Hand-over after the visit: AC servo motor with its drive

The customer builds vertical transfer axes for a large appliance maker, and its prices are reopened every year. It wants one kit, an AC servo motor with holding brake and absolute encoder plus a matching drive, 10,000 a year. Works cost should be about 300 euros a kit without cables, and must bear 3 % off each year.

Motor
- 2.5 kW: 7.96 N m at 3000 rpm, 26.5 N m peak for 3 s, 6000 rpm at most.
- The brake holds 8 N m with the power off. It runs on the machine's 24 V.
- Position is known at power-up, without homing.
- Existing seat: flange 100 square, pilot 95 h7, four M8 bolts on a 115 circle. Shaft 24 h6 by 45, key 8 x 7 to DIN 6885, M8 in its end.
- The belt pulls 686 N at mid-shaft; up to 196 N acts axially.
- No more than 240 mm behind the flange face, and 105 mm from the axis to the power connector's rim.
- Their power cable has a six-pole MIL-DTL-5015 plug, shell 18.
- IP67 with cables on; washdown, air to 40 °C.

Drive
- 380 V three-phase, 2 kW continuous, with the motor's full peak. The machine's contactor is the emergency stop.
- It hangs on a cabinet's back panel, in a space 90 wide, 195 high and 245 deep over everything fitted to it.
- Commands come through their 44-pole D-sub lead or over RS485.
- Their electricians swap drives on site.

Both
- The motor travels with the carriage on some axes; keep the kit under 10 kg without cables.

We wind, machine, place boards and assemble in house. Around us are foundries, sheet metal and stamping shops, plastic and rubber moulders, extruders, forges, platers, die cutters and the usual distributors of bearings, magnets and electronics.

---

**What the shaft has to carry**

2500 W at 314 rad/s is 7.96 N m. The belt's 686 N acts 22.5 mm ahead of the flange face. With bearing centres 15 and 175 mm behind that face, the front bearing carries 686 × 197.5 / 160 = 850 N and the rear one 160 N. A 6206 in front has a rating near 19.5 kN. Radial load, 196 N of thrust and about 80 N of preload come to some 1.0 kN, which gives about 40,000 h of fatigue life at 3000 rpm. A 6204 serves at the rear. The front bearing is locked in the flange; the rear one floats against a wave washer.

The C45 shaft sees 686 × 29 mm = 20 N m at its 25 mm seal land, only 13 MPa. Peak torque adds 9 MPa of shear; with both tripled for notches, that equals 60 MPa, against some 250 MPa that C45 bears in fatigue. The customer's pulley fixes its diameter, not strength.

**Torque inside a 100 mm flange**

The flange limits diameter, so torque must come from length. The stator is 92 outside, 53 in the bore and 88 long. Rated torque is then a shear of 20 kPa at the bore, and peak 68 kPa, which calls for neodymium magnets.

A distributed winding needs about 25 mm of overhang at each end. Coils on single teeth fit in potted ends of 9.5 and 13.9 mm. The distributed winding would make the motor about 244 mm long, over the limit, so I take twelve teeth and ten poles.

Separate tooth segments would pack more copper, but mean twelve times the pieces to blank and join. The price decides for one ring per layer, with 3 mm slot mouths for a winding needle. A phase is four coils of 30 turns of 0.95 mm wire: 26 m, or 0.64 ohm. At an estimated 7.7 A, copper loss is 3 × 7.7² × 0.64 × 1.5 (hot) = 170 W. Filled epoxy carries that heat to the frame.

**Magnets at 6000 rpm**

Twenty magnets sit in two rows on a laminated core. The rows are 3 degrees apart, half of the 6 degree cogging period of 12 slots and 10 poles. A 14.1 g magnet pulls outward with 130 N at 6000 rpm. Glue alone could let go when hot, so a 0.3 mm glass band holds each row, at about 16 MPa. It leaves 0.5 mm of air.

**The brake goes inside**

Behind the rear bearing, the brake would need another bearing wall and its own housing, one more casting to bore true. Between stator and bearing it shares the rear housing. The bought brake, 83.5 by 26, is rated 8 N m. Three pads centre it, and its screws go in from outside.

**A body in three pieces**

A one-piece die-cast body would have corners about 11 mm thick, prone to pores in a sealed motor. I extrude the frame in 6063 and die-cast the flange and rear housing in A380. Eight M4 through bolts clamp them. In iron, the roughly 1.2 kg of motor housings would weigh 3.2 kg and take the kit past 10 kg.

The frame's corners are relieved to a 98 mm cylinder. That leaves 8.5 mm from each M8 bolt's axis to the frame, for a head of 6.5 mm radius.

Aluminium grows away from the steel stator: 92 × 11e-6 × 80 K is 0.08 mm of the 0.10 mm shrink fit, and at 125 °C nothing is left. A 5 mm spring pin therefore backs it up. At peak torque it could see 26.5 / 0.046 = 576 N.

**Position at the hot end**

An optical disc is finer but dearer, and dislikes heat and oil mist. A magnet on the shaft's end, read by a chip, meets the price. The brass holder has its own pilot, because a thread doesn't centre. A sintered steel cup carries the board and shields it from the brake's field.

**Keeping water out and letting leads through**

O-rings of 1.5 mm cord are squeezed to 1.15 at the round joints; flat gaskets seal the others. The lip seal runs at 7.9 m/s at top speed. I estimate the housing at 125 °C in lasting duty, too hot for nitrile, so the seals are FKM. The housing would also burn a hand, so a hot-surface warning label is glued on top of the frame, ahead of the power connector, and the machine's guards must keep hands off it.

The power connector stands on a 19 mm pedestal, which stores lead loops so that it lifts 40 mm for wiring. The brake leads meet at a small plug under their own cover. The encoder lead also has a loop, for removing its cover.

**A drive 80 mm wide**

With everything stacked across the width, walls, power board, 40 mm capacitors, chassis and 42 mm fins add up to 93 mm before any clearance. I cut windows in the chassis, so that the capacitors reach through it ahead of the fins. Power and control boards face each other, and a film separates the cans from the control board.

The bus is 380 × 1.414 = 537 V, on pairs of 400 V capacitors in series. The 50 A module meets 39 A at the crest of peak current. A fan below six fins blows upward. An 80 W resistor takes braking energy.

**Processes for 10,000 a year**

- Laminations, 1.76 million of each kind, come from progressive dies that also press pegs to lock them into packs.
- Castings carry draft, with 0.4 mm left where most machined seats and faces lie.
- The heat sink is one casting with fins, board posts, back plate and earth lug.
- Case and front cover are moulded in PC-ABS V0. They snap on, which saves screws and lets an electrician open the front.
- Gaskets and films are die cut.

**Order of build**

The rotor is built up on its shaft and banded. The flange, with the front bearing locked in it, is pressed on by the bearing's inner ring. The wound, potted frame is lowered over it on a guide, because the magnets pull sideways. Brake, spacer, rear bearing and rear housing follow, then encoder and connectors. The lip seal goes in near the end, from the front, and can be replaced there once the key is out.

In the drive, insulating film, resistor and fan go on the chassis first, then power board, control board, case and front panel. For a swap, the terminal plugs pull out with their wires in place; data plugs, earth screws and the four M5 mounting screws follow.

**Check against the brief**

- 2.5 kW and 7.96 N m: to be tested, at an estimated 7.7 A. The encoder board is my tightest point: about 111 °C at the drive's 2 kW, but at its 125 °C limit if another drive holds the motor at 2.5 kW. That leaves no reserve, so a cooler seat or parts for more heat must be found.
- 26.5 N m: to be tested; the module has the current.
- 6000 rpm: to be tested. At 7.96 / 7.7 = 1.03 N m per A, the motor generates 530 V crest there, almost the whole bus, so little torque is left without field weakening.
- Brake 8 N m: missed, because its rating leaves no reserve. On a vertical axis a little wear could let the load drop, so a stronger brake must go in that still holds 8 N m hot and worn. It may use some of the 23 mm left in length, but no more power, which would heat the encoder. How much torque a hot, worn disc loses, and how long the brake then gets, has to be worked out with its maker. The 24 V supply is met by a 24 V coil.
- Position at power-up: to be tested; counting turns with the drive off needs a battery in the cable. A carriage travels many turns, so a battery box for the encoder cable comes with every kit, at extra cost.
- Shaft loads: met on strength and fatigue; grease life in the heat is to be tested.
- Flange: met, 100 square, pilot 95 (to be turned to h7), four 9 mm holes on 115.
- Shaft: key and M8 met, length missed. Only 38.5 of the 45 mm are 24 in diameter; the rest is the 25 mm seal land, which must become 24, with a seal to match.
- Plug: shell 18 and six poles agree; the customer must still confirm its pin layout.
- Motor length: met, 217 of 240 mm. Connector rim: met, 93.4 of 105 mm.
- IP67, washdown and 40 °C air: to be tested.
- Drive on 380 V, 2 kW: missed, because its braking resistor has no thermal switch; the drive is also to be tested for heat. Lowering that returns more than 80 W on average overloads the resistor, and so does a chopper stuck on, even at standstill. It needs a thermal switch that stops the axis through the machine's contactor, and a larger resistor outside the drive if the customer's lowering cycle returns more. A stuck chopper puts 537² / 100 = 2.9 kW into the resistor's 85 g, which then warms by almost 40 K a second. A switch that is quick enough, and its wiring to the contactor's circuit, have to be worked out.
- D-sub and RS485 commands: sockets fitted; function to be tested.
- Emergency stop: to be tested. When the contactor opens, the bus still holds 0.5 × 470e-6 × 537² = 68 J, a danger in a swap too. The drive needs a warning label with the discharge time, which isn't worked out yet.
- Drive space: 80 × 173 × 221 mm over dust plugs and blanking pin, without cable plugs. Those count too, and are to be tried in the 63 mm left ahead of the case and 25 mm in height.
- Swap on site: to be tested. The M5 screws lie 4.5 mm inside the case's outline, behind its full section, so they need a ball-ended driver tilted by about 6 degrees.
- Mass: 8.6 kg estimated, to be weighed.
- Cost: not costed; the 300 euros and the yearly 3 % must be worked out before release. Ring laminations, the extruded frame, the magnetic encoder and the shared rear housing serve it.

Two further points stay open. The six-pole connector has no pole for a winding sensor, so the drive guards the winding by current alone; whether that saves a hot, stalled motor has to be worked out. And the stator pin touches its notch along a line of about 1.2 mm, where 576 N press with over 2000 MPa and dent the laminations. A flat-sided key should replace it, and hot peak torque needs an endurance test.

The model that follows has neither the stronger brake nor the thermal switch, nor the mended shaft, the flat-sided key or the drive's warning label. All hold up its release, and so does the trial of the cable plugs. The battery box sits in the encoder cable and, like the cable, isn't modelled.

design.py (build123d, millimetres) builds the pieces and their assembly, and ends with product, the parts list, where each made piece names the folder of its shop programs. Its other words: bodies: what moves as one, the first standing still; joins: how the copies of a body hold; joints: a tree, each at 0 in the pose drawn; cables: drawn only; order: each copy with the way it comes from, and how far; show: about six seconds of the product at work; stands: false if it is held, hung or bolted down; mounted: what a wall, door or bench holds; along: threaded on before the wire is fixed; in_place: wound, tied or threaded where it sits; carries: the load of its use; yearly: how many are made in a year; spec: the ratings, loads, sizes and flows of such a product; drives: what moves each axis. Part 1 of 3:

FILE: design.py
"""AC servo motor, 2.5 kW, with holding brake and absolute encoder, and its drive."""
import math
from functools import cache

from build123d import *


# Motor pieces have Z along the shaft, rearward from the flange face, and Y up.
FLANGE, FLANGE_T, FLANGE_R = 100, 10, 11
PILOT_D, PILOT_H, PILOT_RELIEF = 95, 4, (0.8, 0.3)
BOLT_CIRCLE, BOLT_HOLE = 115, 9
JACK_HOLES, JACK_THREAD = [(-34, 45.5), (34, -45.5)], 3  # screws from behind push the motor off its seat; they are tapped through
FRAME_END, FRAME_FLAT, FRAME_CORE_D, FRAME_BLEND = 140, 58, 98, 2.5
RECESS_R, RECESS_Z, NOSE_R, NOSE_Z, SPOKE_W, SPOKE_Z = 43, 1.5, 22.5, -1, 14, -0.2
FRONT_WALL_Z, HUB_R, HUB_Z, RIBS = 5.5, 35.5, 27, 6
FLANGE_CORE = (46.5, 2.8, 6)  # radius, width, depth
STOCK = 0.4  # left on die castings where they are machined
SEAL = (25, 35, 6)  # ISO 6194 lip seal: shaft, outside and width
FRONT_BEARING, FRONT_BEARING_Z = (30, 62, 16), 7  # 6206
REAR_BEARING, REAR_BEARING_Z = (20, 47, 14), 168  # 6204
CLIP_Z, CLIP_T, CLIP_GROOVE_D, CLIP_GROOVE_W = FRONT_BEARING_Z + FRONT_BEARING[2], 2, 65, 2.15  # DIN 472 62 x 2
NOSE_SPIGOT_D, SPIGOT_D, SPIGOT_L, SPIGOT_PLAY = 88, 93, 6, 0.08
CORD, CORD_GROOVE_W, CORD_GROOVE_H = 1.5, 2.15, 1.15  # O-rings
TIE_SCREWS, CORNER_PLACES = ([(a * u, b * v) for u, v in (at, at[::-1]) for a in (1, -1) for b in (1, -1)] for at in ((44.5, 23.5), (45, 32.5)))
CORNER_CORES = [at for at in CORNER_PLACES if all(math.dist(at, hole) > 2 * JACK_THREAD for hole in JACK_HOLES)]  # a jacking hole is its own core
TIE_L, TIE_HOLE, TIE_THREAD, TIE_SEAT = 140, 4.6, 7.1, 4
GASKET_T, GASKET_GAP = 1, 0.85  # free and squeezed

PEDESTAL_Z, PEDESTAL_SEAT, PEDESTAL_W, PEDESTAL_H, PEDESTAL_DRAFT = 115, FLANGE / 2, 36.5, 19, 2.5
POWER_FLANGE, POWER_FLANGE_T, POWER_HOLES, POWER_D, POWER_H = 35, 3.2, 27, 28.6, 19.5  # MIL-DTL-5015 shell 18
LEAD_SLOT, LEAD_SLOT_Z, LEAD_SLEEVE_L = (17, 6), 127.3, 4.4
EARTH_X, TAG_T, TAG_L, FOOT_D, SPOT_FACE = 11, 0.8, 9, 5.4, 0.2  # earth tag and pedestal bear on bare spot faces
TAG_WASHER, SPRING_WASHER, EARTH_WASHER = (3.1, 6.2, 0.8), (4.1, 7.6, 0.9), (4.3, 9, 0.8)  # bore, outside and thickness
SEALING_WASHER, BRAKE_SEAL = (3.6, 7.5, 1), (4.5, 7, 1)
WARNING_LABEL, WARNING_Z = (17, 2, 0.2), 60  # a triangle: radius to its corners, their rounding, and thickness

PLATE_T, DRUM_D, DRUM_L, DRUM_WALL, SCALLOP_R = 6, 96, 36, 4, 4
SCALLOP_DRAFT, HEAD_DRAFT, EDGE_BREAK = 0.6, 0.3, 0.3  # what scallops and screw recesses widen by, and the chamfer on their rims
BOSS_D, BOSS_L, BOSS_HOLE, BOSS_CORD_Z = 56, 12.5, 28, 5
LEAD_COVER, LEAD_COVER_H, LEAD_COVER_Z, LEAD_PAD_Y = (32, 27), 10.5, 14, 50.5
LEAD_SCREWS, LEAD_POCKET, LEAD_EAR_T = (22.4, 17.4), (12.5, 18), 3.5
COVER_D, COVER_L, COVER_WALL, COVER_DRAFT = 62, 41, 3, 1
COVER_EAR_R, COVER_EAR_T, COVER_EARS = 36, 5, (50, 130, 230, 310)
SIGNAL_FLANGE, SIGNAL_FLANGE_T, SIGNAL_HOLES, SIGNAL_D, SIGNAL_H = 20, 2.5, 15, 14, 8
TURRET_W, TURRET_Y, TURRET_BORE = 21, 43.5, 12
TURRET_Z = COVER_L - TURRET_W / 2

SHAFT_D, SHAFT_L, SHAFT_STEP_Z, SHAFT_TAP = 24, 45, -6.5, (8, 16)  # 24 h6 end with a DIN 332 M8 hole
KEY, KEY_SEAT, KEY_JACK = (8, 7, 36), 4, 8  # DIN 6885
SHAFT_ANGLE = 8
COLLAR_D, CORE_BORE, NECK_D, SHAFT_END_Z = 36, 30, 26, 186
HUB_KEY, HUB_KEY_SEAT = (6, 6, 10), 3.5  # DIN 6885
CORE_KEY, CORE_KEY_PLAY = (5, 1.8), (0.06, 0.3)  # width and depth of the keyway that clocks the rotor's packs
BEARING_FIT, HOUSING_FIT, KEY_FIT = 0.012, 0.02, 0.03  # interference: m5 on the shaft, N7 in the flange, and P9 on a keyway's width
CORE_FIT, BALANCE_FIT, STATOR_FIT = 0.04, 0.07, 0.1  # interference when cold; at full load a balance ring loses 0.03 and the frame 0.08

SHEET, LAYERS, STACK_Z = 0.5, 176, 37
STACK_L = SHEET * LAYERS
STACK_END = STACK_Z + STACK_L
INTERLOCK, INTERLOCK_FIT, STATOR_LOCKS, ROTOR_LOCKS = (2.5, 0.25), 0.02, (36, 6), (18.4, 5)  # half-sheared pegs: size and height, then radius and count
SLOTS, STATOR_D, STATOR_BORE, TOOTH_W, YOKE_Y, SHOE_Y, SLOT_MOUTH = 12, 92, 53, 8.5, 40.3, 28.4, 3
STATOR_PIN, STATOR_PIN_Z, STATOR_NOTCH = (5, 8), 108, (5.1, 1.8)  # the pin takes the stator's torque when the frame is hot
BRIDGE_T, CHEEK_T, CHEEK_H, POST_H, STUD_Y, STUD_D = 3, 1.6, (5.5, 7), 10.5, 42, 1.6  # the tooth insulator
LINER_T, LINER_OUT, NEEDLE_LANE = 0.25, 2.5, 2.6  # the liner stands out of the stack at both ends; the winding needle is 2.2 wide
TAIL, TAIL_D = (3.2, 34.8), 1
RING_BOARD, PHASE_R, PHASE_ANGLES, PHASE_HOLE = (84, 56), 39.9, (90, 99, 81), 1.8  # the leads U, V and W
RESIN_Z, RESIN_STEP_Z, RESIN_D, RESIN_BORE = (27.5, 138.9), 132, 86.2, 53.2
BRAKE_LEAD_AT, BRAKE_GROOVE_W = (3.1, RING_BOARD[0] / 2 + 0.6), 1.4  # the brake's leads pass the connection board between its phase pads
POLES, CORE_D, MAGNET_T, MAGNET_EDGE, RIB_W, RIB_H, SKEW, BAND_T = 10, 43.4, 4, 1.6, 1.2, 0.9, 3, 0.3
BALANCE_D, BALANCE_T, BALANCE_HOLES, BALANCE_RECESS = 50, 4, (6, 42, 4), (40.6, 0.4)  # count, circle, size; the recess clears the pegs
CORE_END_Z = STACK_END + BALANCE_T + 2

BRAKE_D, BRAKE_Z, BRAKE_CIRCLE, BRAKE_GAP = 83.5, 139.5, 76, 0.2
BRAKE_PLATE_T, BRAKE_DISC_T, BRAKE_ARMATURE_T, BRAKE_BODY_T = 2, 2.8, 4, 17
BRAKE_MOUNTS, BRAKE_COLLARS, BRAKE_THREAD = (30, 150, 270), (0, 120, 240), 8
BRAKE_SPRINGS, BRAKE_SPRING_R, BRAKE_SPRING_D, BRAKE_POCKET = [a + b for a in (0, 120, 240) for b in (15, 55, 75)], 36, 4.6, 11
BRAKE_BORE, BRAKE_WINDING = 38, (24, 32.5, 13)  # the inner pole's bore; inner and outer radius, depth
BRAKE_HUB, BRAKE_HUB_D, BRAKE_HUB_L, BRAKE_HUB_Z, SPACER_D = 35, 44, 12, 132.8, 26
BRAKE_PILOT, BRAKE_PILOT_L, BRAKE_HEAD = BRAKE_D + 0.1, 2.5, (8, 5)  # in the rear housing: the brake's pilot, and the recess of a screw's head
BRAKE_PLUG, BRAKE_PLUG_Y = (4.4, 3.2, 9), 53.5
BRAKE_BODY_Z = BRAKE_Z + BRAKE_PLATE_T + BRAKE_DISC_T + BRAKE_ARMATURE_T + BRAKE_GAP
BRAKE_SEAT = BRAKE_BODY_Z + BRAKE_BODY_T - FRAME_END
SPACER_L = REAR_BEARING_Z - BRAKE_HUB_Z - BRAKE_HUB_L
WAVE_ROOM = 1.5
REAR_SEAT = REAR_BEARING_Z + REAR_BEARING[2] + WAVE_ROOM - FRAME_END

HOLDER_D, HOLDER_H, HOLDER_STUD, HOLDER_FLATS, SENSOR_MAGNET = 12, 8, (5, 11), 10, (6, 2.5)
HOLDER_PILOT, PILOT_PLAY, SHIELD_SPIGOT = (8, 3), 0.03, 1.5  # these centre magnet and sensor on the bearing's axis
DOWEL, DOWEL_ANGLES, DOWEL_PROUD = (2, 6), (210, 330), 2
SHIELD_D, SHIELD_H, SHIELD_WALL, SHIELD_HOLE, SHIELD_SCREW_R, SHIELD_SCREWS = 46, 7.5, 2, 16, 18, (30, 150, 270)
SHIELD_Z = FRAME_END + DRUM_L + BOSS_L
BOARD_T = 1.6

# Drive pieces have X across, Y rearward from the front face and Z up from the underside.
DRIVE_AT, DRIVE_TURN = (-89, -15), 11
DRIVE_W, DRIVE_H, DRIVE_D = 80, 170, 182
SEAM_Y, CASE_END, CASE_WALL, CASE_DRAFT, FRONT_WALL = 15, 177.6, 2.1, 0.5, 2
CASE_BLEND, FRONT_BLEND = (1.8, 1.5), 1  # inside corners, fore and aft, and behind the front cover's face: half a wall at least
NOTCH_Y, NOTCH_W, NOTCH_H = (102, 119), 10.7, 10  # room for an M5 washer
GROOVE_W, GROOVE_H = 0.8, 0.4
BAND_Z, BAND_PITCH, BAND_LINES, RING_LINES = 144.5, 2.05, 5, (139, 163)
VENT_X, VENT_PITCH, VENT_W, VENT_COLUMNS = 25.5, 4.3, 2, 9
VENT_ROWS = [(82, 99), (101, 118), (120, 138), (140, 162), (164, 174)]
CAPACITOR_VENTS = [(34, 57), (59, 80)]  # more rows in the underside
LOOP_Z, LOOP, LOOP_T, LOOP_EYE, LOOP_EYE_Y = (21.6, 148.4), (9.3, 16.2), 1, (3.6, 9.4), 20.2
COVER_RIBS = [*[z + k * 9 for z in LOOP_Z for k in (-1, 0, 1)], 59.5, 82.4, 105.3]  # they back the case's rim
COVER_RIB, COVER_RIB_L, COVER_RIB_PLAY = (2.1, 1.3), 6, 0.15  # height and thickness, and how far past the seam
FACETS, FRONT_LINES = ((-34.5, 0.6), (23, 1.5)), (-34.5, -16.7, 23)
PANEL_X, WINDOW, WINDOW_Z, WINDOW_T = 3.3, (34, 15), 161, 0.5
KEYS, KEY_PITCH, KEY_Z, KEY_D = 5, 6.7, 148, 4.8
KEY_X = [PANEL_X + (k - (KEYS - 1) / 2) * KEY_PITCH for k in range(KEYS)]
USB_AT, DSUB_AT, FEEDBACK_AT = (14.9, 128.5), (10.2, 70.3), (9.9, 28.3)
USB_Y = 0.2  # a Type-C plug's grip stops 0.45 short of its socket
DSUB_POSTS = 47  # IEC 60807 shell B
DSUB_LOCK_Y, DSUB_END = 13.9, 18.3  # its board locks and its back
BLANKS = [((8, 110.5), (15, 9)), ((-26.7, 8.2), (12.6, 9.4))]
EARTH_AT, EARTH_LUG, EARTH_PITCH, EARTH_Y = (10.4, 8.3), (20.4, 10), 10.2, -1  # the lug stands proud of the cover
TERMINAL_X, TERMINAL_W, TERMINAL_TOP, TERMINAL_PITCH, TERMINAL_OUT, TERMINAL_POLES = -33, 12, 120.5, 7.62, 14, (9, 4)
SHROUD, LATCH, LATCH_POLES = 3, (1.4, 4.4), ((1, 7), (2,))  # the headers stand out of the cover, and the plugs latch onto them
WIRE_X, LEVER_X, LINK_D, LINK_L = 4.3, 9.6, 2.5, 12
LAN_Y, LAN, LAN_TOP = 40.5, (13, 31.4, 20), 166.5  # two RJ45 ports
MOUNT_HOLES, MOUNT_HOLE_D = (70, 161), 5.5

BASE_X, BASE_T, BASE_Y, BASE_EDGE, SINK_DRAFT, EARTH_ARM_T, EARTH_ARM_Z = -19, 5, 12, 3.3, 1, 7.5, (5.2, 13.8)
BASE_WINDOWS = [((18, 100), (24, 112)), ((23.5, 100), (100, 157))]  # for the tall parts and the ribbon; live parts keep 3 off their edges
FAN, FAN_T, FAN_HOLES, FAN_X, FIN_Y = 40, 20, 32, 6.4, 120
FINS, FIN_PITCH, FIN_H, FIN_ROOT, FIN_Z = 6, FAN_HOLES / 3, 42, 3.1, (32, 156)
CATCH_Y, CATCH_L, CATCH_H = 173, 5, 1.5
GUIDE_END, GUIDE_W, GUIDE_Z, GUIDE_PLAY, GUIDE_LEAD = 166, 1.8, 4.9, (0.25, 0.7), 10  # ribs in the case, astride the base's edges
CATCH_PLAY, SOCKET_PLAY, LUG_PLAY = 0.3, 0.5, 0.3  # the earth lug guides the front cover, and spares the sockets
MODULE_X, MODULE_AT, MODULE, MODULE_HOLES = BASE_X - 0.5, (FIN_Y, 78), (34, 85, 5.7), 76
RESISTOR_AT, RESISTOR, RESISTOR_HOLES, LEAD_HOLE = (168, 75), (28, 14, 88), 98, (157, 17)
POWER_X, POWER_BOARD = -32, ((3, 176), (13, 157))  # the face with the parts, then y and z
POWER_POSTS = [(19, 17), (19, 152), (66, 17), (106, 153), (171, 17), (171, 153)]
CAPACITOR, CAPACITORS_AT = (30, 40), [(y, z) for z in (43, 76) for y in (48, 81)]
EARTH_PAD, CHASSIS_TAG, CHASSIS_TAG_L = (25, 26), (51, 14), 11  # both ends of pole PE's lead
CONTROL_X, CONTROL_BOARD, CONTROL_NOTCH = 16.5, ((3.1, 78), (14.5, 166)), (13, 135.5)
CONTROL_POSTS = [(19, 19), (19, 130), (70, 19), (70, 161.5)]
DISPLAY_Y, DISPLAY_BOARD, DISPLAY_POSTS = 7.5, ((-15, 21.6), (136.5, 167)), [(-10.2, 140.3), (16.8, 140.3)]
DIGITS, DIGITS_Z, SWITCH_H = (30, 10, 5), 160.5, 3.5
ENCODER_PLUG, RESISTOR_PLUG, POWER_RIBBON = (0, 15), (27, 67.2), (81.5, 138)  # sockets on the boards
ENCODER_PLUG_H, RESISTOR_PLUG_H = 4.2, 22.3  # where the leads leave them
CONTROL_RIBBON, PANEL_PLUG, DISPLAY_PLUG = (70, POWER_RIBBON[1]), (30, 138), (PANEL_X, 140.3)

THREADS = {2.5: (0.45, 2.05), 3: (0.5, 2.5), 4: (0.7, 3.3), 5: (0.8, 4.2), 8: (1.25, 6.8)}  # pitch, tap drill
BASE = (Align.CENTER, Align.CENTER, Align.MIN)
TOP = (Align.CENTER, Align.CENTER, Align.MAX)
CUT = Mode.SUBTRACT


def tan(degrees):
    return math.tan(math.radians(degrees))


def polar(radius, degrees):
    return radius * math.cos(math.radians(degrees)), radius * math.sin(math.radians(degrees))


def corners(across, along):
    return [(a * across / 2, b * along / 2) for a, b in ((1, 1), (-1, 1), (-1, -1), (1, -1))]


def box_corners(u, v):
    return [(u[0], v[0]), (u[1], v[0]), (u[1], v[1]), (u[0], v[1])]


def above(y, z=0):
    """A plane that looks up from the motor's axis."""
    return Plane((0, y, z), x_dir=(1, 0, 0), z_dir=(0, 1, 0))


def outline(plane, *points):
    with BuildSketch(plane) as sketch:
        Polygon(*points, align=None)
    return sketch.sketch


def turned(*points):
    """A solid of revolution about Z from (radius, z) corners; a third number rounds that corner."""
    with BuildPart() as body:
        with BuildSketch(Plane.XZ) as section:
            Polygon(*[p[:2] for p in points], align=None)
            for r, z, blend in [p for p in points if len(p) == 3]:
                fillet(section.vertices().sort_by_distance((r, z, 0))[0], blend)
        revolve(axis=Axis.Z)
    return body.part


def block(x, y, z):
    """A box from three pairs of limits."""
    return Solid.make_box(abs(x[1] - x[0]), abs(y[1] - y[0]), abs(z[1] - z[0]), Plane((min(x), min(y), min(z))))


def about(middle, size):
    return middle - size / 2, middle + size / 2


def drill_depth(size, deep):
    """Depth of the drill's point under a thread of that depth."""
    pitch, drill = THREADS[size]
    return deep + 1.6 * pitch + drill / 2 * tan(20)


@cache
def tapped(size, deep):
    """A blind tapped hole, down from z = 0."""
    pitch, drill = THREADS[size]
    return turned((0, 0), (size / 2 + 0.2, 0), (size / 2, -0.2), (size / 2, -deep), (drill / 2, -deep), (drill / 2, -deep - 1.6 * pitch), (0, -drill_depth(size, deep)))


def ring(bore, outside, length):
    with BuildPart() as part:
        with BuildSketch():
            Circle(outside / 2)
            Circle(bore / 2, mode=CUT)
        extrude(amount=length)
    return part.part


# ---------------------------------------------------------------- motor: housings
def frame_outline():
    """Four flats on a round core; the relieved corners leave room for the mounting bolts."""
    with BuildSketch() as sketch:
        Rectangle(FLANGE, FRAME_FLAT)
        Rectangle(FRAME_FLAT, FLANGE)
        Circle(FRAME_CORE_D / 2)
        fillet([v for v in sketch.vertices() if math.hypot(v.X, v.Y) < FLANGE / 2], 0.6)
        fillet([v for v in sketch.vertices() if math.hypot(v.X, v.Y) > FLANGE / 2 + 4], FRAME_BLEND)
    return sketch.sketch


BOLTS = [polar(BOLT_CIRCLE / 2, 45 + 90 * k) for k in range(4)]
FLANGE_BACK = FLANGE_T + STOCK


def bolt_cores():
    return [Pos(x, y, -STOCK) * Cone(BOLT_HOLE / 2 - 0.3, BOLT_HOLE / 2 - 0.9, FLANGE_BACK + STOCK, align=BASE, mode=Mode.PRIVATE) for x, y in BOLTS]


@cache
def flange_casting():
    pilot, spigot, seal, seat = PILOT_D / 2 + STOCK, NOSE_SPIGOT_D / 2 + STOCK, SEAL[1] / 2 - STOCK, FRONT_BEARING[1] / 2 - STOCK
    floor, shoulder, rim = FRONT_BEARING_Z - 0.6, FRONT_BEARING_Z + STOCK, FLANGE_T + SPIGOT_L
    with BuildPart() as casting:
        with BuildSketch(Plane.XY.offset(FLANGE_BACK)):
            RectangleRounded(FLANGE, FLANGE, FLANGE_R)
        extrude(amount=-FLANGE_BACK - STOCK, taper=1)
        chamfer(casting.edges().group_by(Axis.Z)[0], STOCK + 0.5)
        add(turned((0, -PILOT_H), (pilot, -PILOT_H), (pilot + 0.2, 0), (spigot + 0.3, FLANGE_BACK), (spigot - 0.1, rim), (HUB_R + 2, rim), (HUB_R + 2, HUB_Z), (0, HUB_Z)))
        # the sunk face inside the pilot, with its nose and four spokes
        add(turned((0, -PILOT_H), (RECESS_R + 0.6, -PILOT_H), (RECESS_R + 0.3, -1.4, 0.5), (RECESS_R - 0.8, -1.2), (RECESS_R - 1.1, RECESS_Z, 0.8),
                   (NOSE_R + 0.5, RECESS_Z, 0.8), (NOSE_R, NOSE_Z, 0.6), (0, NOSE_Z)), mode=CUT)
        with BuildSketch(Plane.XY.offset(RECESS_Z + 0.5)):
            with PolarLocations((RECESS_R + NOSE_R) / 2, 4, 45):
                Rectangle(RECESS_R - NOSE_R + 5, SPOKE_W + 0.6)
        extrude(amount=SPOKE_Z - RECESS_Z - 0.5, taper=8)
        # the bearing's hub, ribbed to the spigot
        add(turned((0, NOSE_Z), (seal - 0.3, NOSE_Z), (seal + 0.1, floor), (seat - 3.4, floor), (seat - 3, shoulder), (seat - 0.6, shoulder, 0.8), (seat + 0.1, HUB_Z),
                   (HUB_R - 0.4, HUB_Z), (HUB_R + 0.4, FRONT_WALL_Z, 1.2), (spigot - 3.5, FRONT_WALL_Z, 1.2), (spigot - 2.9, rim), (spigot - 2.9, HUB_Z + 1), (0, HUB_Z + 1)), mode=CUT)
        with BuildSketch(Plane.XY.offset(FRONT_WALL_Z - 0.5)):
            with PolarLocations((HUB_R + spigot - 3) / 2, RIBS):
                Rectangle(9, 3.6)
        extrude(amount=10, taper=3)
        with BuildSketch(Plane.XY.offset(FLANGE_BACK)):  # the joint face is cored out between the tie screws, and the corners beside the bolts
            for start, span in [(90 * k + a, b) for k in range(4) for a, b in ((-20, 40), (35.5, 19))]:
                SlotArc(Edge.make_circle(FLANGE_CORE[0], start_angle=start, end_angle=start + span), FLANGE_CORE[1])
            with Locations(*CORNER_CORES):
                Circle(2.1)
        extrude(amount=-FLANGE_CORE[2], taper=4, mode=CUT)
        add(bolt_cores(), mode=CUT)
        with Locations(*[(x, y, FLANGE_BACK) for x, y in TIE_SCREWS]):
            Cone(1.25, 1.5, 7, align=TOP, mode=CUT)
        with Locations(*[(x, y, FLANGE_BACK) for x, y in JACK_HOLES]):
            Cone(0.95, 1.2, 7, align=TOP, mode=CUT)
    return casting.part


FRONT_SEAT = FRONT_BEARING[1] - HOUSING_FIT
FLANGE_BORE = [(SEAL[1] / 2, FRONT_BEARING_Z), (FRONT_SEAT / 2, FRONT_BEARING_Z), (FRONT_SEAT / 2, HUB_Z - 0.6), (FRONT_SEAT / 2 + 0.6, HUB_Z)]


def cord_groove(seat):
    """For an O-ring that seals in a bore of that diameter."""
    return Pos(0, 0, -CORD_GROOVE_W / 2) * ring(seat - 2 * CORD_GROOVE_H, seat + 1, CORD_GROOVE_W)


def make_flange():
    # Flange and frame meet flush in a joint, because the frame's corners are too thick to die-cast
    far, pilot, spigot, rim = FLANGE, PILOT_D / 2, (NOSE_SPIGOT_D - SPIGOT_PLAY) / 2, FLANGE_T + SPIGOT_L
    with BuildPart() as flange:
        add(flange_casting())
        add(turned((0, NOSE_Z), (SEAL[1] / 2 + 0.5, NOSE_Z), (SEAL[1] / 2, NOSE_Z + 0.5), *FLANGE_BORE, (0, HUB_Z)), mode=CUT)
        add(turned((pilot - 1.6, -PILOT_H - 1), (pilot, -PILOT_H + 0.6), (pilot, 0), (far, 0), (far, -PILOT_H - 1)), mode=CUT)
        add(Pos(0, 0, -PILOT_RELIEF[0]) * ring(PILOT_D - 2 * PILOT_RELIEF[1], PILOT_D + 1, PILOT_RELIEF[0]), mode=CUT)
        add(turned((spigot - 1.5, rim + 1), (spigot, rim - 0.5), (spigot, FLANGE_T), (far, FLANGE_T), (far, rim + 1)), mode=CUT)
        add(Pos(0, 0, FLANGE_T + SPIGOT_L / 2) * cord_groove(NOSE_SPIGOT_D), mode=CUT)
        with Locations((0, 0, CLIP_Z)):
            Cylinder(CLIP_GROOVE_D / 2, CLIP_GROOVE_W, align=BASE, mode=CUT)
        with Locations(*[Location((x, y, 0), (180, 0, 0)) for x, y in BOLTS]):
            CounterSinkHole(BOLT_HOLE / 2, BOLT_HOLE / 2 + 0.4, FLANGE_T + 1, 90)
        with Locations(*[Location((x, y, 0), (180, 0, 0)) for x, y in JACK_HOLES]):
            CounterSinkHole(JACK_THREAD / 2, JACK_THREAD / 2 + 0.2, FLANGE_T + 1, 90)
        with Locations(*[(x, y, FLANGE_T) for x, y in TIE_SCREWS]):
            add(tapped(4, TIE_THREAD), mode=CUT)
    return flange.part


def frame_profile():
    """The extruded section."""
    with BuildSketch() as sketch:
        add(frame_outline())
        Circle(NOSE_SPIGOT_D / 2 - 0.5, mode=CUT)
        with Locations(*TIE_SCREWS):
            Circle(TIE_HOLE / 2, mode=CUT)
    return sketch.sketch


FRAME_BORE = [(NOSE_SPIGOT_D / 2 + 0.4, FLANGE_T), (NOSE_SPIGOT_D / 2, FLANGE_T + 1), (NOSE_SPIGOT_D / 2, STACK_Z), (STATOR_D / 2, STACK_Z), (STATOR_D / 2, FRAME_END - SPIGOT_L - 2),
              (SPIGOT_D / 2, FRAME_END - SPIGOT_L - 1), (SPIGOT_D / 2, FRAME_END - 1), (SPIGOT_D / 2 + 0.4, FRAME_END)]
PEDESTAL_FEET = corners(POWER_HOLES, POWER_HOLES)
PEDESTAL_SCREWS = [*PEDESTAL_FEET, (EARTH_X, 0)]
FOOT_SEAT, TAG_SEAT = FOOT_D + 0.6, (TAG_L - 2, 8)  # length between centres, and width


def make_frame():
    with BuildPart() as frame:
        extrude(Plane.XY.offset(FLANGE_T) * frame_profile(), amount=FRAME_END - FLANGE_T)
        add(turned((0, FLANGE_T), *FRAME_BORE, (0, FRAME_END)), mode=CUT)
        with BuildSketch(above(PEDESTAL_SEAT, PEDESTAL_Z)):  # lead slot, threads and pin hole under the pedestal
            with Locations((0, PEDESTAL_Z - LEAD_SLOT_Z)):
                SlotOverall(*LEAD_SLOT)
            with Locations(*PEDESTAL_SCREWS):
                Circle(1.5)
            with Locations((0, PEDESTAL_Z - STATOR_PIN_Z)):
                Circle(STATOR_PIN[0] / 2)
        extrude(amount=-9, mode=CUT)
        with BuildSketch(above(PEDESTAL_SEAT, PEDESTAL_Z)):  # spot faces, masked for painting
            with Locations(*PEDESTAL_FEET):
                Circle(FOOT_SEAT / 2)
            with Locations((EARTH_X - TAG_SEAT[0] / 2, 0)):
                SlotCenterToCenter(*TAG_SEAT)
        extrude(amount=-SPOT_FACE, mode=CUT)
    return frame.part


def inner_bosses(radius, angles, width, z):
    """Bosses that stand on the rear housing's end wall and run out into the drum."""
    with BuildSketch(Plane.XY.offset(z)) as sketch:
        for angle in angles:
            with Locations(polar(radius, angle)):
                SlotCenterPoint(polar(5, angle), (0, 0), width)
        Circle(DRUM_D / 2 - 3.6, mode=Mode.INTERSECT)
    return sketch.sketch


def lead_pocket():
    with BuildPart() as pocket:
        with BuildSketch(above(LEAD_PAD_Y + 1.5, LEAD_COVER_Z)) as sketch:
            Rectangle(*LEAD_POCKET)
            Rectangle(LEAD_COVER[0] - 6.5, 9)
            fillet(sketch.vertices(), 2)
        extrude(amount=-15, taper=3)
    return pocket.part


def rear_housing_room():
    drum, boss, seat, end = DRUM_D / 2, BOSS_D / 2 + STOCK, REAR_BEARING[1] / 2 - STOCK, DRUM_L + BOSS_L + STOCK
    wall, mouth, hub, hole = DRUM_L - DRUM_WALL, -SPIGOT_L - STOCK, BRAKE_SEAT + 1.6, BOSS_HOLE / 2 - STOCK
    return turned((0, mouth), (drum - 4.5, mouth), (drum - 5.2, wall, 1.5), (boss, wall, 1.5), (boss - 0.4, hub), (seat + 0.1, hub),
                  (seat - 0.6, REAR_SEAT - STOCK, 0.8), (hole + 0.1, REAR_SEAT - STOCK), (hole - 0.2, end), (0, end))


BRAKE_SCREWS = [polar(BRAKE_CIRCLE / 2, a) for a in BRAKE_MOUNTS]
BRAKE_HEAD_Z = DRUM_L - BRAKE_HEAD[1]
DRUM_RIMS = [(TIE_SCREWS, SCALLOP_R + SCALLOP_DRAFT + EDGE_BREAK), (BRAKE_SCREWS, BRAKE_HEAD[0] / 2 + HEAD_DRAFT + EDGE_BREAK)]  # places, and the chamfer's radius in the end face


@cache
def rear_housing_casting():
    drum, spigot, boss, end = DRUM_D / 2, SPIGOT_D / 2 + STOCK, BOSS_D / 2 + STOCK, DRUM_L + BOSS_L + STOCK
    wall, mouth = DRUM_L - DRUM_WALL, -SPIGOT_L - STOCK
    with BuildPart() as casting:
        extrude(Plane.XY.offset(-STOCK) * frame_outline(), amount=PLATE_T + STOCK, taper=2)
        add(turned((0, mouth), (spigot - 0.1, mouth), (spigot + 0.2, -STOCK), (0, -STOCK)))
        add(turned((0, PLATE_T), (drum, PLATE_T), (drum - 0.5, DRUM_L + STOCK, 1.5), (boss + 0.3, DRUM_L + STOCK, 0.8), (boss - 0.1, end), (0, end)))
        with Locations(*[(x, y, TIE_SEAT) for x, y in TIE_SCREWS]):
            Cone(SCALLOP_R, SCALLOP_R + SCALLOP_DRAFT, DRUM_L, align=BASE, mode=CUT)
        with BuildSketch(Plane.XY.offset(-STOCK)):  # the pad under the lead cover
            with Locations((0, LEAD_PAD_Y + STOCK + 0.4)):
                Rectangle(LEAD_COVER[0] + 1.2, 14, align=(Align.CENTER, Align.MAX))
        extrude(amount=2 * LEAD_COVER_Z + STOCK, taper=1)
        add(rear_housing_room(), mode=CUT)
        for radius, angles, width, top in ((BRAKE_CIRCLE / 2, BRAKE_MOUNTS, 12, BRAKE_SEAT - STOCK), (COVER_EAR_R, COVER_EARS, 7.6, wall - 6)):
            extrude(inner_bosses(radius, angles, width, wall + 1), amount=top - wall - 1, taper=3)
        with BuildSketch(Plane.XY.offset(BRAKE_SEAT)):  # three pads centre the brake
            with PolarLocations(BRAKE_PILOT / 2 - STOCK - 0.2, len(BRAKE_MOUNTS), BRAKE_MOUNTS[0]):
                Rectangle(3, 7, align=(Align.MIN, Align.CENTER))
        extrude(amount=-BRAKE_PILOT_L - 1, taper=3)
        with Locations(*[(x, y, BRAKE_HEAD_Z) for x, y in BRAKE_SCREWS]):
            Cone(BRAKE_HEAD[0] / 2, BRAKE_HEAD[0] / 2 + HEAD_DRAFT, BRAKE_HEAD[1] + STOCK, align=BASE, mode=CUT)
        add(lead_pocket(), mode=CUT)
    return casting.part


def make_rear_housing():
    far, spigot, boss, seat, end = FLANGE, (SPIGOT_D - SPIGOT_PLAY) / 2, (BOSS_D - SPIGOT_PLAY) / 2, REAR_BEARING[1] / 2 + 0.01, DRUM_L + BOSS_L
    pilot, lead_in, hole = BRAKE_PILOT / 2, BRAKE_SEAT - BRAKE_PILOT_L - 1.2, BOSS_HOLE / 2
    with BuildPart() as housing:
        add(rear_housing_casting())
        add(turned((0, -SPIGOT_L), (spigot - 0.5, -SPIGOT_L), (spigot, -SPIGOT_L + 0.5), (spigot, 0), (far, 0), (far, -SPIGOT_L - 1), (0, -SPIGOT_L - 1)), mode=CUT)
        add(turned((0, end), (boss - 0.6, end), (boss, end - 0.6), (boss, DRUM_L), (far, DRUM_L), (far, end + 1), (0, end + 1)), mode=CUT)
        add(turned((0, lead_in), (pilot + 0.7, lead_in), (pilot, lead_in + 1.2), (pilot, BRAKE_SEAT), (seat + 0.6, BRAKE_SEAT), (seat + 0.6, BRAKE_SEAT + 1.6),
                   (seat, BRAKE_SEAT + 2.2), (seat, REAR_SEAT), (hole, REAR_SEAT), (hole, end - 0.3), (hole + 0.3, end), (0, end)), mode=CUT)
        add([Pos(0, 0, -SPIGOT_L / 2) * cord_groove(SPIGOT_D), Pos(0, 0, DRUM_L + BOSS_CORD_Z) * cord_groove(BOSS_D)], mode=CUT)
        with Locations(*[(x, y, PLATE_T) for x, y in TIE_SCREWS]):
            Cylinder(TIE_HOLE / 2, PLATE_T, align=TOP, mode=CUT)
        with Locations(*[(x, y, BRAKE_SEAT) for x, y in BRAKE_SCREWS]):
            Cylinder(BRAKE_SEAL[0] / 2, BRAKE_HEAD_Z - BRAKE_SEAT, align=BASE, mode=CUT)
        for places, rim in DRUM_RIMS:
            with Locations(*[(x, y, DRUM_L) for x, y in places]):
                Cone(rim - 1, rim, 1, align=TOP, mode=CUT)
        with Locations(*[(*polar(COVER_EAR_R, a), DRUM_L) for a in COVER_EARS]):
            add(tapped(3, 6), mode=CUT)
        with Locations(*[(*polar(SHIELD_SCREW_R, a), end) for a in SHIELD_SCREWS]):
            Cylinder(1.25, end - REAR_SEAT, align=TOP, mode=CUT)
        with Locations(above(LEAD_PAD_Y, LEAD_COVER_Z)):
            Box(LEAD_COVER[0] + 4, LEAD_COVER[1] + 4, 2, align=BASE, mode=CUT)
            with Locations(*corners(*LEAD_SCREWS)):
                add(tapped(3, 6.5), mode=CUT)
    return housing.part


def cover_cup(inset, start):
    """The encoder cover's outside, or with an inset its room."""
    radius = COVER_D / 2 - inset + (-0.3 if inset else 0)
    with BuildPart() as cup:
        with Locations((0, 0, start)):
            Cone(radius, radius - COVER_L * tan(COVER_DRAFT + (0.6 if inset else 0)), COVER_L - inset - start, align=BASE)
        fillet(cup.edges().sort_by(Axis.Z)[-1], 1.5)
    return cup.part


def turret_bore():
    with BuildPart() as bore:
        with Locations(above(TURRET_Y + STOCK, TURRET_Z)):
            Cone(TURRET_BORE / 2 - 0.5, TURRET_BORE / 2 + 0.3, 20, align=TOP)
    return bore.part


@cache
def encoder_cover_casting():
    rise = TURRET_Y + STOCK - 24
    with BuildPart() as casting:
        add(cover_cup(0, -STOCK))
        with BuildSketch(Plane.XY.offset(-STOCK)):
            for angle in COVER_EARS:
                SlotCenterPoint(polar(COVER_EAR_R - 5, angle), polar(COVER_EAR_R, angle), 8.6)
        extrude(amount=COVER_EAR_T + STOCK, taper=2.5)
        with BuildPart(mode=Mode.PRIVATE) as turret:
            with BuildSketch(above(24, TURRET_Z + 1.5)):
                RectangleRounded(TURRET_W + 1.2, TURRET_W + 4.2, 2.4)
            extrude(amount=rise, taper=1.7)
            split(bisect_by=Plane.XY.offset(COVER_L), keep=Keep.BOTTOM)
        add(turret.part)
        add(cover_cup(COVER_WALL, -STOCK), mode=CUT)
        add(turret_bore(), mode=CUT)
    return casting.part


def make_encoder_cover():
    far, bore = COVER_D, BOSS_D / 2
    with BuildPart() as cover:
        add(encoder_cover_casting())
        add(turned((0, -1), (far, -1), (far, 0), (bore + 0.5, 0), (bore, 1.2), (bore, BOSS_L + 0.5), (bore - 1.5, BOSS_L + 2), (0, BOSS_L + 2)), mode=CUT)
        with Locations(*[(*polar(COVER_EAR_R, a), 0) for a in COVER_EARS]):
            Cylinder(1.7, COVER_EAR_T, align=BASE, mode=CUT)
        with Locations(above(TURRET_Y, TURRET_Z)):
            Box(TURRET_W + 4, TURRET_W + 4, 2, align=BASE, mode=CUT)
            with Locations(*corners(SIGNAL_HOLES, SIGNAL_HOLES)):
                add(tapped(2.5, 6), mode=CUT)
    return cover.part


def pedestal_opening(width, land):
    """The inside of the pedestal and of its gasket: a square, less the lands round the screws."""
    with BuildSketch() as sketch:
        Rectangle(width, width)
        with Locations(*corners(POWER_HOLES, POWER_HOLES)):
            Circle(land, mode=CUT)
        with Locations(*corners(POWER_HOLES + 2 * land, POWER_HOLES + 2 * land)):
            Rectangle(2 * land, 2 * land, mode=CUT)
        fillet(sketch.vertices(), 1.8)
    return sketch.sketch


@cache
def pedestal_casting():
    with BuildPart() as casting:
        with BuildSketch():
            RectangleRounded(PEDESTAL_W, PEDESTAL_W, 3.3)
        extrude(amount=PEDESTAL_H, taper=PEDESTAL_DRAFT)
        with BuildSketch():
            RectangleRounded(PEDESTAL_W + 0.6, PEDESTAL_W + 0.6, 3.6)
        extrude(amount=2.5, taper=PEDESTAL_DRAFT)
        with Locations(*PEDESTAL_FEET):  # masked for painting: they earth the pedestal, and limit the gasket's squeeze
            Cone(FOOT_D / 2 - 0.1, FOOT_D / 2, GASKET_GAP + SPOT_FACE, align=TOP)
        extrude(pedestal_opening(PEDESTAL_W - 5, 3.4), amount=PEDESTAL_H - 3, taper=2.5, mode=CUT)
        with Locations((0, 0, PEDESTAL_H)):
            Cone(12.5, 12.8, 3, align=TOP, mode=CUT)
    return casting.part


def make_pedestal():
    with BuildPart() as pedestal:
        add(pedestal_casting())
        with Locations(*[(x, y, PEDESTAL_H) for x, y in PEDESTAL_FEET]):
            Hole(1.7)
    return pedestal.part


def make_lead_cover():
    with BuildPart() as cover:
        with BuildSketch():
            RectangleRounded(*LEAD_COVER, 2.5)
        extrude(amount=LEAD_COVER_H, taper=3)
        chamfer(cover.edges().group_by(Axis.Z)[-1], 0.8)
        with BuildSketch(Plane.XY.offset(LEAD_EAR_T)):
            for x, y in corners(*LEAD_SCREWS):
                with Locations((x + math.copysign(3, x), y + math.copysign(3, y))):
                    RectangleRounded(12.4, 12.4, 3.2)
        extrude(amount=LEAD_COVER_H, taper=-4, mode=CUT)
        for size in ((LEAD_POCKET[0] - 0.5, LEAD_POCKET[1] + 2), (LEAD_COVER[0] - 6, 7)):
            with BuildSketch():
                RectangleRounded(*size, 2)
            extrude(amount=LEAD_COVER_H - 2.5, taper=4, mode=CUT)
        with Locations(*corners(*LEAD_SCREWS)):
            Cone(1.95, 1.65, LEAD_EAR_T, align=BASE, mode=CUT)
    return cover.part


def make_pedestal_gasket():
    with BuildPart() as gasket:
        with BuildSketch():
            RectangleRounded(PEDESTAL_W + 0.6, PEDESTAL_W + 0.6, 3.6)
            add(pedestal_opening(PEDESTAL_W - 5.6, 4.8), mode=CUT)
            with Locations(*PEDESTAL_FEET):
                Circle(FOOT_SEAT / 2, mode=CUT)
        extrude(amount=GASKET_T)
    return gasket.part


def make_lead_gasket():
    with BuildPart() as gasket:
        with BuildSketch():
            RectangleRounded(*LEAD_COVER, 2.5)
            RectangleRounded(*LEAD_POCKET, 3, mode=CUT)
            with Locations(*corners(*LEAD_SCREWS)):
                Circle(1.6, mode=CUT)
        extrude(amount=GASKET_T)
    return gasket.part


# ---------------------------------------------------------------- motor: stator
def stator_slot():
    """The slot on the +X side of the tooth that stands on +Y."""
    half = 180 / SLOTS
    side = [(TOOTH_W / 2, YOKE_Y), (TOOTH_W / 2, SHOE_Y)]
    side += [(Vector(-SLOT_MOUTH / 2, r).rotate(Axis.Z, -half).X, Vector(-SLOT_MOUTH / 2, r).rotate(Axis.Z, -half).Y) for r in (STATOR_BORE / 2 + 1, STATOR_BORE / 2 - 1)]
    other = [Vector(-x, y).rotate(Axis.Z, -2 * half) for x, y in reversed(side)]
    return [(YOKE_Y * tan(half), YOKE_Y), *side, *[(v.X, v.Y) for v in other]]


def stator_notch():
    """For the pin, behind the top tooth."""
    return box_corners(about(0, STATOR_NOTCH[0]), (STATOR_D / 2 - STATOR_NOTCH[1], STATOR_D / 2 + 0.4))


def interlocks(radius, count, first):
    return [polar(radius, first + k * 360 / count) for k in range(count)]


STATOR_PEGS, ROTOR_PEGS = interlocks(*STATOR_LOCKS, 90), interlocks(*ROTOR_LOCKS, SKEW / 2)
STUD_HOLES = interlocks(STUD_Y, SLOTS, 90)


def interlocked(section, pegs):
    """A lamination whose pegs are pressed into the pits of the next, so that a stack is one pack."""
    size, high = INTERLOCK
    with BuildPart() as lamination:
        extrude(section, amount=SHEET)
        with Locations(*pegs):
            Cylinder((size - INTERLOCK_FIT) / 2, high, align=BASE, mode=CUT)
            with Locations((0, 0, SHEET)):
                Cylinder(size / 2, high, align=BASE)
    return lamination.part


def make_stator_lamination():
    with BuildSketch() as section:
        Circle((STATOR_D + STATOR_FIT) / 2)
        Circle(STATOR_BORE / 2, mode=CUT)
        with PolarLocations(0, SLOTS):
            Polygon(*stator_slot(), align=None, mode=CUT)
        Polygon(*stator_notch(), align=None, mode=CUT)
        with Locations(*STUD_HOLES):
            Circle(STUD_D / 2, mode=CUT)
    return interlocked(section.sketch, STATOR_PEGS)


COIL_Y = (SHOE_Y + LINER_T, YOKE_Y - LINER_T)


def insulator_pocket():
    """Under the bridge; it also clears the last lamination's peg."""
    with BuildPart() as pocket:
        with BuildSketch():
            with Locations((0, sum(COIL_Y) / 2)):
                RectangleRounded(TOOTH_W - 2 * CHEEK_T, YOKE_Y - SHOE_Y - 2, 0.8)
        extrude(amount=BRIDGE_T - CHEEK_T, taper=2)
    return pocket.part


@cache
def make_insulator():
    """It caps a tooth's end between the liners, which lap its flanks."""
    with BuildPart() as insulator:
        add(block(about(0, TOOTH_W), (COIL_Y[0] - 0.5, YOKE_Y + 0.5), (0, BRIDGE_T)))
        chamfer(insulator.edges().filter_by(Axis.Y).group_by(Axis.Z)[-1], 0.4)
        for y, wide, high in ((COIL_Y[0] - CHEEK_T, TOOTH_W, CHEEK_H[0]), (YOKE_Y, 18, CHEEK_H[1])):  # the cheeks that keep the coil on
            with BuildSketch():
                with Locations((0, y + CHEEK_T / 2)):
                    Rectangle(wide, CHEEK_T)
            extrude(amount=high, taper=1)
        with BuildSketch(Plane.XY.offset(CHEEK_H[1])):  # posts for the connection board
            with Locations(*[(x, YOKE_Y + CHEEK_T / 2) for x in about(0, 6.4)]):
                Rectangle(2, 1.2)
        extrude(amount=POST_H - CHEEK_H[1], taper=1)
        with Locations((0, STUD_Y)):  # a stud in the yoke locates it
            Cone(STUD_D - 0.1, STUD_D - 0.2, CHEEK_T, align=BASE)
            Cone(STUD_D / 2 - 0.12, STUD_D / 2 - 0.03, 3, align=TOP)
        add(insulator_pocket(), mode=CUT)
    return insulator.part


@cache
def make_slot_liner():
    """It lines the whole slot, down both sides of the mouth."""
    with BuildPart() as liner:
        with BuildSketch():
            slot = Polygon(*stator_slot(), align=None)
            offset(slot, -LINER_T, kind=Kind.INTERSECTION, mode=CUT)
            Circle(RESIN_BORE / 2 + 0.1, mode=CUT)
        extrude(amount=STACK_L + 2 * LINER_OUT)
    return liner.part


@cache
def make_coil():
    """30 turns of 0.95 mm wire, needle wound on the liners round one tooth; both ends are led up to the connection board."""
    core, bend, half = (TOOTH_W + 2 * LINER_T, STACK_L + 2 * BRIDGE_T), BRIDGE_T - LINER_OUT, 180 / SLOTS
    with BuildPart() as coil:
        for y in COIL_Y:
            build = y * tan(half) - NEEDLE_LANE / 2 / math.cos(math.radians(half)) - core[0] / 2
            with BuildSketch(above(y, STACK_L / 2)):
                RectangleRounded(core[0] + 2 * build, core[1] + 2 * build, build + bend)
        loft(ruled=True)
        with BuildSketch(above(SHOE_Y, STACK_L / 2)):
            RectangleRounded(*core, bend)
        extrude(amount=YOKE_Y - SHOE_Y, mode=CUT)
        with Locations(*[(x, TAIL[1], STACK_L + POST_H + BOARD_T + 0.6) for x in (TAIL[0], -TAIL[0])]):
            Cylinder(TAIL_D / 2, POST_H + BOARD_T - BRIDGE_T, align=TOP)
    return coil.part


FLIP = Rot(0, 180, 0)
TEETH = [Rot(0, 0, k * 360 / SLOTS) for k in range(SLOTS)]
INSULATOR_PLACES = [Pos(0, 0, z) * tooth * flip for z, flip in ((STACK_Z, FLIP), (STACK_END, Rot())) for tooth in TEETH]
LINER_PLACES, COIL_PLACES = ([Pos(0, 0, z) * tooth for tooth in TEETH] for z in (STACK_Z - LINER_OUT, STACK_Z))
RING_FACE = STACK_END + POST_H
TAILS = [Vector(s * TAIL[0], TAIL[1]).rotate(Axis.Z, k * 360 / SLOTS) for k in range(SLOTS) for s in (1, -1)]
PHASE_PADS = [polar(PHASE_R, a) for a in PHASE_ANGLES]


def make_connection_board():
    with BuildPart() as board:
        with BuildSketch():
            Circle(RING_BOARD[0] / 2)
            Circle(RING_BOARD[1] / 2, mode=CUT)
            with Locations(*TAILS):
                Circle(TAIL_D / 2 + 0.1, mode=CUT)
            with Locations(*PHASE_PADS):
                Circle(PHASE_HOLE / 2, mode=CUT)
        extrude(amount=BOARD_T)
    return board.part


def make_potting():
    """Epoxy, cast in the frame round a mandrel. It parts the phases, seals the liners' laps and leads the coils' heat to the frame."""
    bore, nose, seat, rear = RESIN_BORE / 2, NOSE_SPIGOT_D / 2, STATOR_D / 2, RESIN_D / 2
    with BuildPart() as potting:
        add(turned((bore, RESIN_Z[0]), (nose, RESIN_Z[0]), (nose, STACK_Z), (bore, STACK_Z)))
        add(turned((bore, STACK_END), (seat, STACK_END), (seat, RESIN_STEP_Z), (rear, RESIN_STEP_Z), (rear, RESIN_Z[1]), (bore, RESIN_Z[1])))
        with BuildSketch(Plane.XY.offset(STACK_Z)):
            with PolarLocations(0, SLOTS):
                Polygon(*stator_slot(), align=None)
            Circle(bore, mode=CUT)
        extrude(amount=STACK_L)
        cheek, step, skin = YOKE_Y + CHEEK_T + 0.2, STACK_END + CHEEK_H[1] + 1.2, RING_FACE - 0.6
        extrude(outline(Plane.YZ, (cheek, STACK_END), (seat + 1, STACK_END), (seat + 1, skin), (PHASE_R - 2, skin), (PHASE_R - 2, step), (cheek, step)),
                amount=LEAD_SLOT[0] / 2 + 1, both=True, mode=CUT)  # the way of all leads
        for x in about(0, 2 * BRAKE_LEAD_AT[0]):  # and a groove for each of the brake's; the rib between them covers pad U
            add(block(about(x, BRAKE_GROOVE_W), (RING_BOARD[0] / 2, seat), (skin, RESIN_Z[1])), mode=CUT)
        add(Pos(0, 0, RING_FACE) * ring(*RING_BOARD[::-1], BOARD_T), mode=CUT)
        for piece, places in ((make_slot_liner(), LINER_PLACES), (make_insulator(), INSULATOR_PLACES), (make_coil(), COIL_PLACES)):
            add([place * piece for place in places], mode=CUT)
    return max(potting.solids(), key=lambda solid: solid.volume)


# ---------------------------------------------------------------- motor: rotor
SHAFT_STEPS = [  # diameter, and the z at which it ends
    (SHAFT_D, SHAFT_STEP_Z), (SEAL[0], FRONT_BEARING_Z - 0.5), (FRONT_BEARING[0] + BEARING_FIT, CLIP_Z), (COLLAR_D, STACK_Z - BALANCE_T),
    (CORE_BORE + CORE_FIT, CORE_END_Z), (NECK_D, BRAKE_HUB_Z), (REAR_BEARING[0] + BEARING_FIT, SHAFT_END_Z)]
SHAFT_CHAMFER = 0.5
HUB_KEY_Z, CORE_KEY_Z = BRAKE_HUB_Z + BRAKE_HUB_L / 2, (STACK_Z - 0.5, CORE_END_Z + 1)
PILOT_DEPTH = HOLDER_PILOT[1] + 0.5

def shaft_profile():
    """(radius, z) from the output end to the rear; every step has a lead-in."""
    points, start, c = [], -SHAFT_L, SHAFT_CHAMFER
    sizes = [0, *[d for d, _ in SHAFT_STEPS], 0]
    for k, (d, end) in enumerate(SHAFT_STEPS):
        points += [(d / 2 - c, start), (d / 2, start + c)] if sizes[k] < d else [(d / 2, start)]
        points += [(d / 2, end - c), (d / 2 - c, end)] if sizes[k + 2] < d else [(d / 2, end)]
        start = end
    return [p for k, p in enumerate(points) if p not in points[:k]]


def make_shaft():
    with BuildPart() as shaft:
        add(turned((0, -SHAFT_L), *shaft_profile(), (0, SHAFT_END_Z)))
        with BuildSketch(above(SHAFT_D / 2 - KEY_SEAT, -SHAFT_L)):
            SlotOverall(2 * KEY[2], KEY[0] - KEY_FIT, rotation=90)
        extrude(amount=KEY_SEAT, mode=CUT)
        with BuildSketch(above(REAR_BEARING[0] / 2 - HUB_KEY_SEAT, HUB_KEY_Z)):
            SlotOverall(HUB_KEY[2], HUB_KEY[0] - KEY_FIT, rotation=90)
        extrude(amount=HUB_KEY_SEAT + 1, mode=CUT)
        with BuildSketch(above(CORE_BORE / 2 - CORE_KEY[1], sum(CORE_KEY_Z) / 2)):
            SlotCenterToCenter(CORE_KEY_Z[1] - CORE_KEY_Z[0], CORE_KEY[0], rotation=90)
        extrude(amount=CORE_KEY[1] + 1, mode=CUT)
        with Locations(Location((0, 0, -SHAFT_L), (180, 0, 0))):
            add(tapped(*SHAFT_TAP), mode=CUT)
            Cone(SHAFT_TAP[0] / 2, SHAFT_TAP[0] / 2 + 0.7, 0.7 / tan(30), align=TOP, mode=CUT)
        with Locations((0, 0, SHAFT_END_Z)):
            add(tapped(HOLDER_STUD[0], HOLDER_STUD[1] + 1.5), mode=CUT)
            Cylinder(HOLDER_PILOT[0] / 2, PILOT_DEPTH, align=TOP, mode=CUT)
            Cone(HOLDER_PILOT[0] / 2, HOLDER_PILOT[0] / 2 + 0.7, 0.7 / tan(30), align=TOP, mode=CUT)
    return shaft.part


def rotor_section():
    """A rib between two poles stands half the skew off the key, so two packs laid back to back give the whole skew."""
    with BuildSketch() as section:
        Circle(CORE_D / 2)
        with PolarLocations(CORE_D / 2, POLES, 180 / POLES + SKEW / 2):
            Rectangle(2 * RIB_H, RIB_W)
        Circle(CORE_BORE / 2, mode=CUT)
        with Locations((0, CORE_BORE / 2)):
            Rectangle(CORE_KEY[0] - CORE_KEY_PLAY[0], 2 * (CORE_KEY[1] - CORE_KEY_PLAY[1]))
    return section.sketch


def make_rotor_lamination():
    return interlocked(rotor_section(), ROTOR_PEGS)


MAGNET_ANGLE = 180 / POLES - math.degrees((RIB_W + 0.1) / CORE_D)


def magnet_section():
    core = CORE_D / 2
    with BuildSketch() as sketch:
        with BuildLine():
            inner = ThreePointArc(polar(core, -MAGNET_ANGLE), (core, 0), polar(core, MAGNET_ANGLE))
            crown = ThreePointArc(polar(core + MAGNET_EDGE, -MAGNET_ANGLE), (core + MAGNET_T, 0), polar(core + MAGNET_EDGE, MAGNET_ANGLE))
            Line(inner @ 0, crown @ 0)
            Line(inner @ 1, crown @ 1)
        make_face()
    return sketch.sketch


def make_magnet():
    with BuildPart() as magnet:
        extrude(magnet_section(), amount=STACK_L / 2)
    return magnet.part


def make_band():
    """Glass roving and epoxy, wound over one row of magnets."""
    with BuildPart() as band:
        with BuildSketch():
            Circle(CORE_D / 2 + MAGNET_T + BAND_T)
            Circle(CORE_D / 2 + MAGNET_EDGE + 0.3, mode=CUT)
            with PolarLocations(0, POLES):
                add(magnet_section(), mode=CUT)
        extrude(amount=STACK_L / 2)
    return band.part


def bush_profile(bore, outside, length, c):
    a, b = bore / 2, outside / 2
    return [(a + c, 0), (b - c, 0), (b, c), (b, length - c), (b - c, length), (a + c, length), (a, length - c), (a, c)]


BALANCE_BORE = CORE_BORE + CORE_FIT - BALANCE_FIT


def make_balance_ring():
    recess, floor = BALANCE_RECESS[0] / 2, BALANCE_T - BALANCE_RECESS[1]
    with BuildPart() as balance:
        add(turned(*bush_profile(BALANCE_BORE, BALANCE_D, BALANCE_T, 0.4)))
        add(turned((0, BALANCE_T), (recess, BALANCE_T), (recess, floor), (BALANCE_BORE / 2 + 0.4, floor), (BALANCE_BORE / 2, floor - 0.4), (0, floor - 0.4)), mode=CUT)
        with PolarLocations(BALANCE_HOLES[1] / 2, BALANCE_HOLES[0]):  # they take the balancing putty
            Cylinder(BALANCE_HOLES[2] / 2, BALANCE_T, align=BASE, mode=CUT)
    return balance.part


SPACER_BORE = REAR_BEARING[0] + 0.2


def make_spacer():
    with BuildPart() as spacer:
        add(turned(*bush_profile(SPACER_BORE, SPACER_D, SPACER_L, 0.4)))
    return spacer.part


HOLDER_RELIEF, HOLDER_POCKET = (3.8, 2), SENSOR_MAGNET[0] + 0.1


def make_magnet_holder():
    stud, length, head = HOLDER_STUD[0] / 2, HOLDER_STUD[1], HOLDER_D / 2
    pilot, neck, shoulder = (HOLDER_PILOT[0] - PILOT_PLAY) / 2, HOLDER_RELIEF[0] / 2, -HOLDER_PILOT[1]
    with BuildPart() as holder:
        add(turned((0, -length), (stud - 0.6, -length), (stud, 0.6 - length), (stud, shoulder - HOLDER_RELIEF[1]), (neck, shoulder - HOLDER_RELIEF[1]), (neck, shoulder),
                   (pilot - 0.4, shoulder), (pilot, shoulder + 0.4), (pilot, 0), (head, 0), (head, HOLDER_H - 0.4), (head - 0.4, HOLDER_H), (0, HOLDER_H)))
        with Locations((0, 0, HOLDER_H)):
            Cylinder(HOLDER_POCKET / 2, SENSOR_MAGNET[1], align=TOP, mode=CUT)
            with Locations((HOLDER_FLATS / 2 + 2, 0), (-HOLDER_FLATS / 2 - 2, 0)):
                Box(4, HOLDER_D, 4, align=TOP, mode=CUT)
    return holder.part


# ---------------------------------------------------------------- motor: encoder
SHIELD_HOLES, DOWELS = ([polar(SHIELD_SCREW_R, a) for a in angles] for angles in (SHIELD_SCREWS, DOWEL_ANGLES))
DOWEL_HOLE, DOWEL_SEAT = DOWEL[0] + 0.05, DOWEL[0] - 0.02  # in the board, and in the shield


def shield_room():
    with BuildSketch(Plane.XY.offset(SHIELD_WALL)) as sketch:
        Circle(SHIELD_D / 2 - SHIELD_WALL)
        for angle in (*SHIELD_SCREWS, *DOWEL_ANGLES):
            SlotCenterPoint(polar(SHIELD_SCREW_R + 3, angle), polar(SHIELD_SCREW_R, angle), 6.6, mode=CUT)
        fillet([v for v in sketch.vertices() if math.hypot(v.X, v.Y) > SHIELD_D / 2 - SHIELD_WALL - 0.1 and abs(v.Y) > 0.1], 1)
    return sketch.sketch


def shield_spigot():
    spigot = (BOSS_HOLE - PILOT_PLAY) / 2
    return turned((SHIELD_HOLE / 2, -SHIELD_SPIGOT), (spigot - 0.3, -SHIELD_SPIGOT), (spigot, 0.3 - SHIELD_SPIGOT), (spigot, 0), (SHIELD_HOLE / 2, 0))


def make_encoder_shield():
    with BuildPart() as shield:
        add([ring(SHIELD_HOLE, SHIELD_D, SHIELD_H), shield_spigot()])
        extrude(shield_room(), amount=SHIELD_H, mode=CUT)
        with Locations(*SHIELD_HOLES):
            Cylinder(1.45, SHIELD_H, align=BASE, mode=CUT)
        with Locations(*DOWELS):
            Cylinder(DOWEL_SEAT / 2, SHIELD_H, align=BASE, mode=CUT)
    return shield.part


def make_encoder_board():
    with BuildPart() as board:
        with BuildSketch():
            Circle(SHIELD_D / 2)
            with Locations(*SHIELD_HOLES):
                Circle(1.35, mode=CUT)
            with Locations(*DOWELS):
                Circle(DOWEL_HOLE / 2, mode=CUT)
        extrude(amount=BOARD_T)
    return board.part


# ---------------------------------------------------------------- motor: bought parts
RACEWAY = [(0, -3), (-1.2, -1.5), (-1.2, 1.5), (0, 3)]


def bearing_land(size):
    return size[0] + 0.32 * (size[1] - size[0])


def make_inner_ring(size):
    bore, land, width = size[0] / 2, bearing_land(size) / 2, size[2]
    return turned((bore + 0.5, 0), (land, 0), *[(land + r, width / 2 + z) for r, z in RACEWAY], (land, width), (bore + 0.5, width), (bore, width - 0.5), (bore, 0.5))


def make_outer_ring(size):
    inside, land, outside, width = bearing_land(size) / 2 + 0.05, size[1] / 2 - 3.5, size[1] / 2, size[2]
    return turned((inside, 0.3), (land, 0.3), (land, 0), (outside - 0.5, 0), (outside, 0.5), (outside, width - 0.5), (outside - 0.5, width), (land, width), (land, width - 0.3), (inside, width - 0.3),
                  *[(inside + r, width / 2 - z) for r, z in RACEWAY])


def make_retaining_ring():
    with BuildPart() as clip:
        with BuildSketch():
            Circle(CLIP_GROOVE_D / 2)
            with Locations((0, 1)):
                Circle(CLIP_GROOVE_D / 2 - 4.5, mode=CUT)
            with Locations((7, 27.5), (-7, 27.5)):
                Circle(3.2)
                Circle(1.25, mode=CUT)
            with Locations((0, 30)):
                Rectangle(8.6, 12, mode=CUT)
        extrude(amount=CLIP_T)
    return clip.part
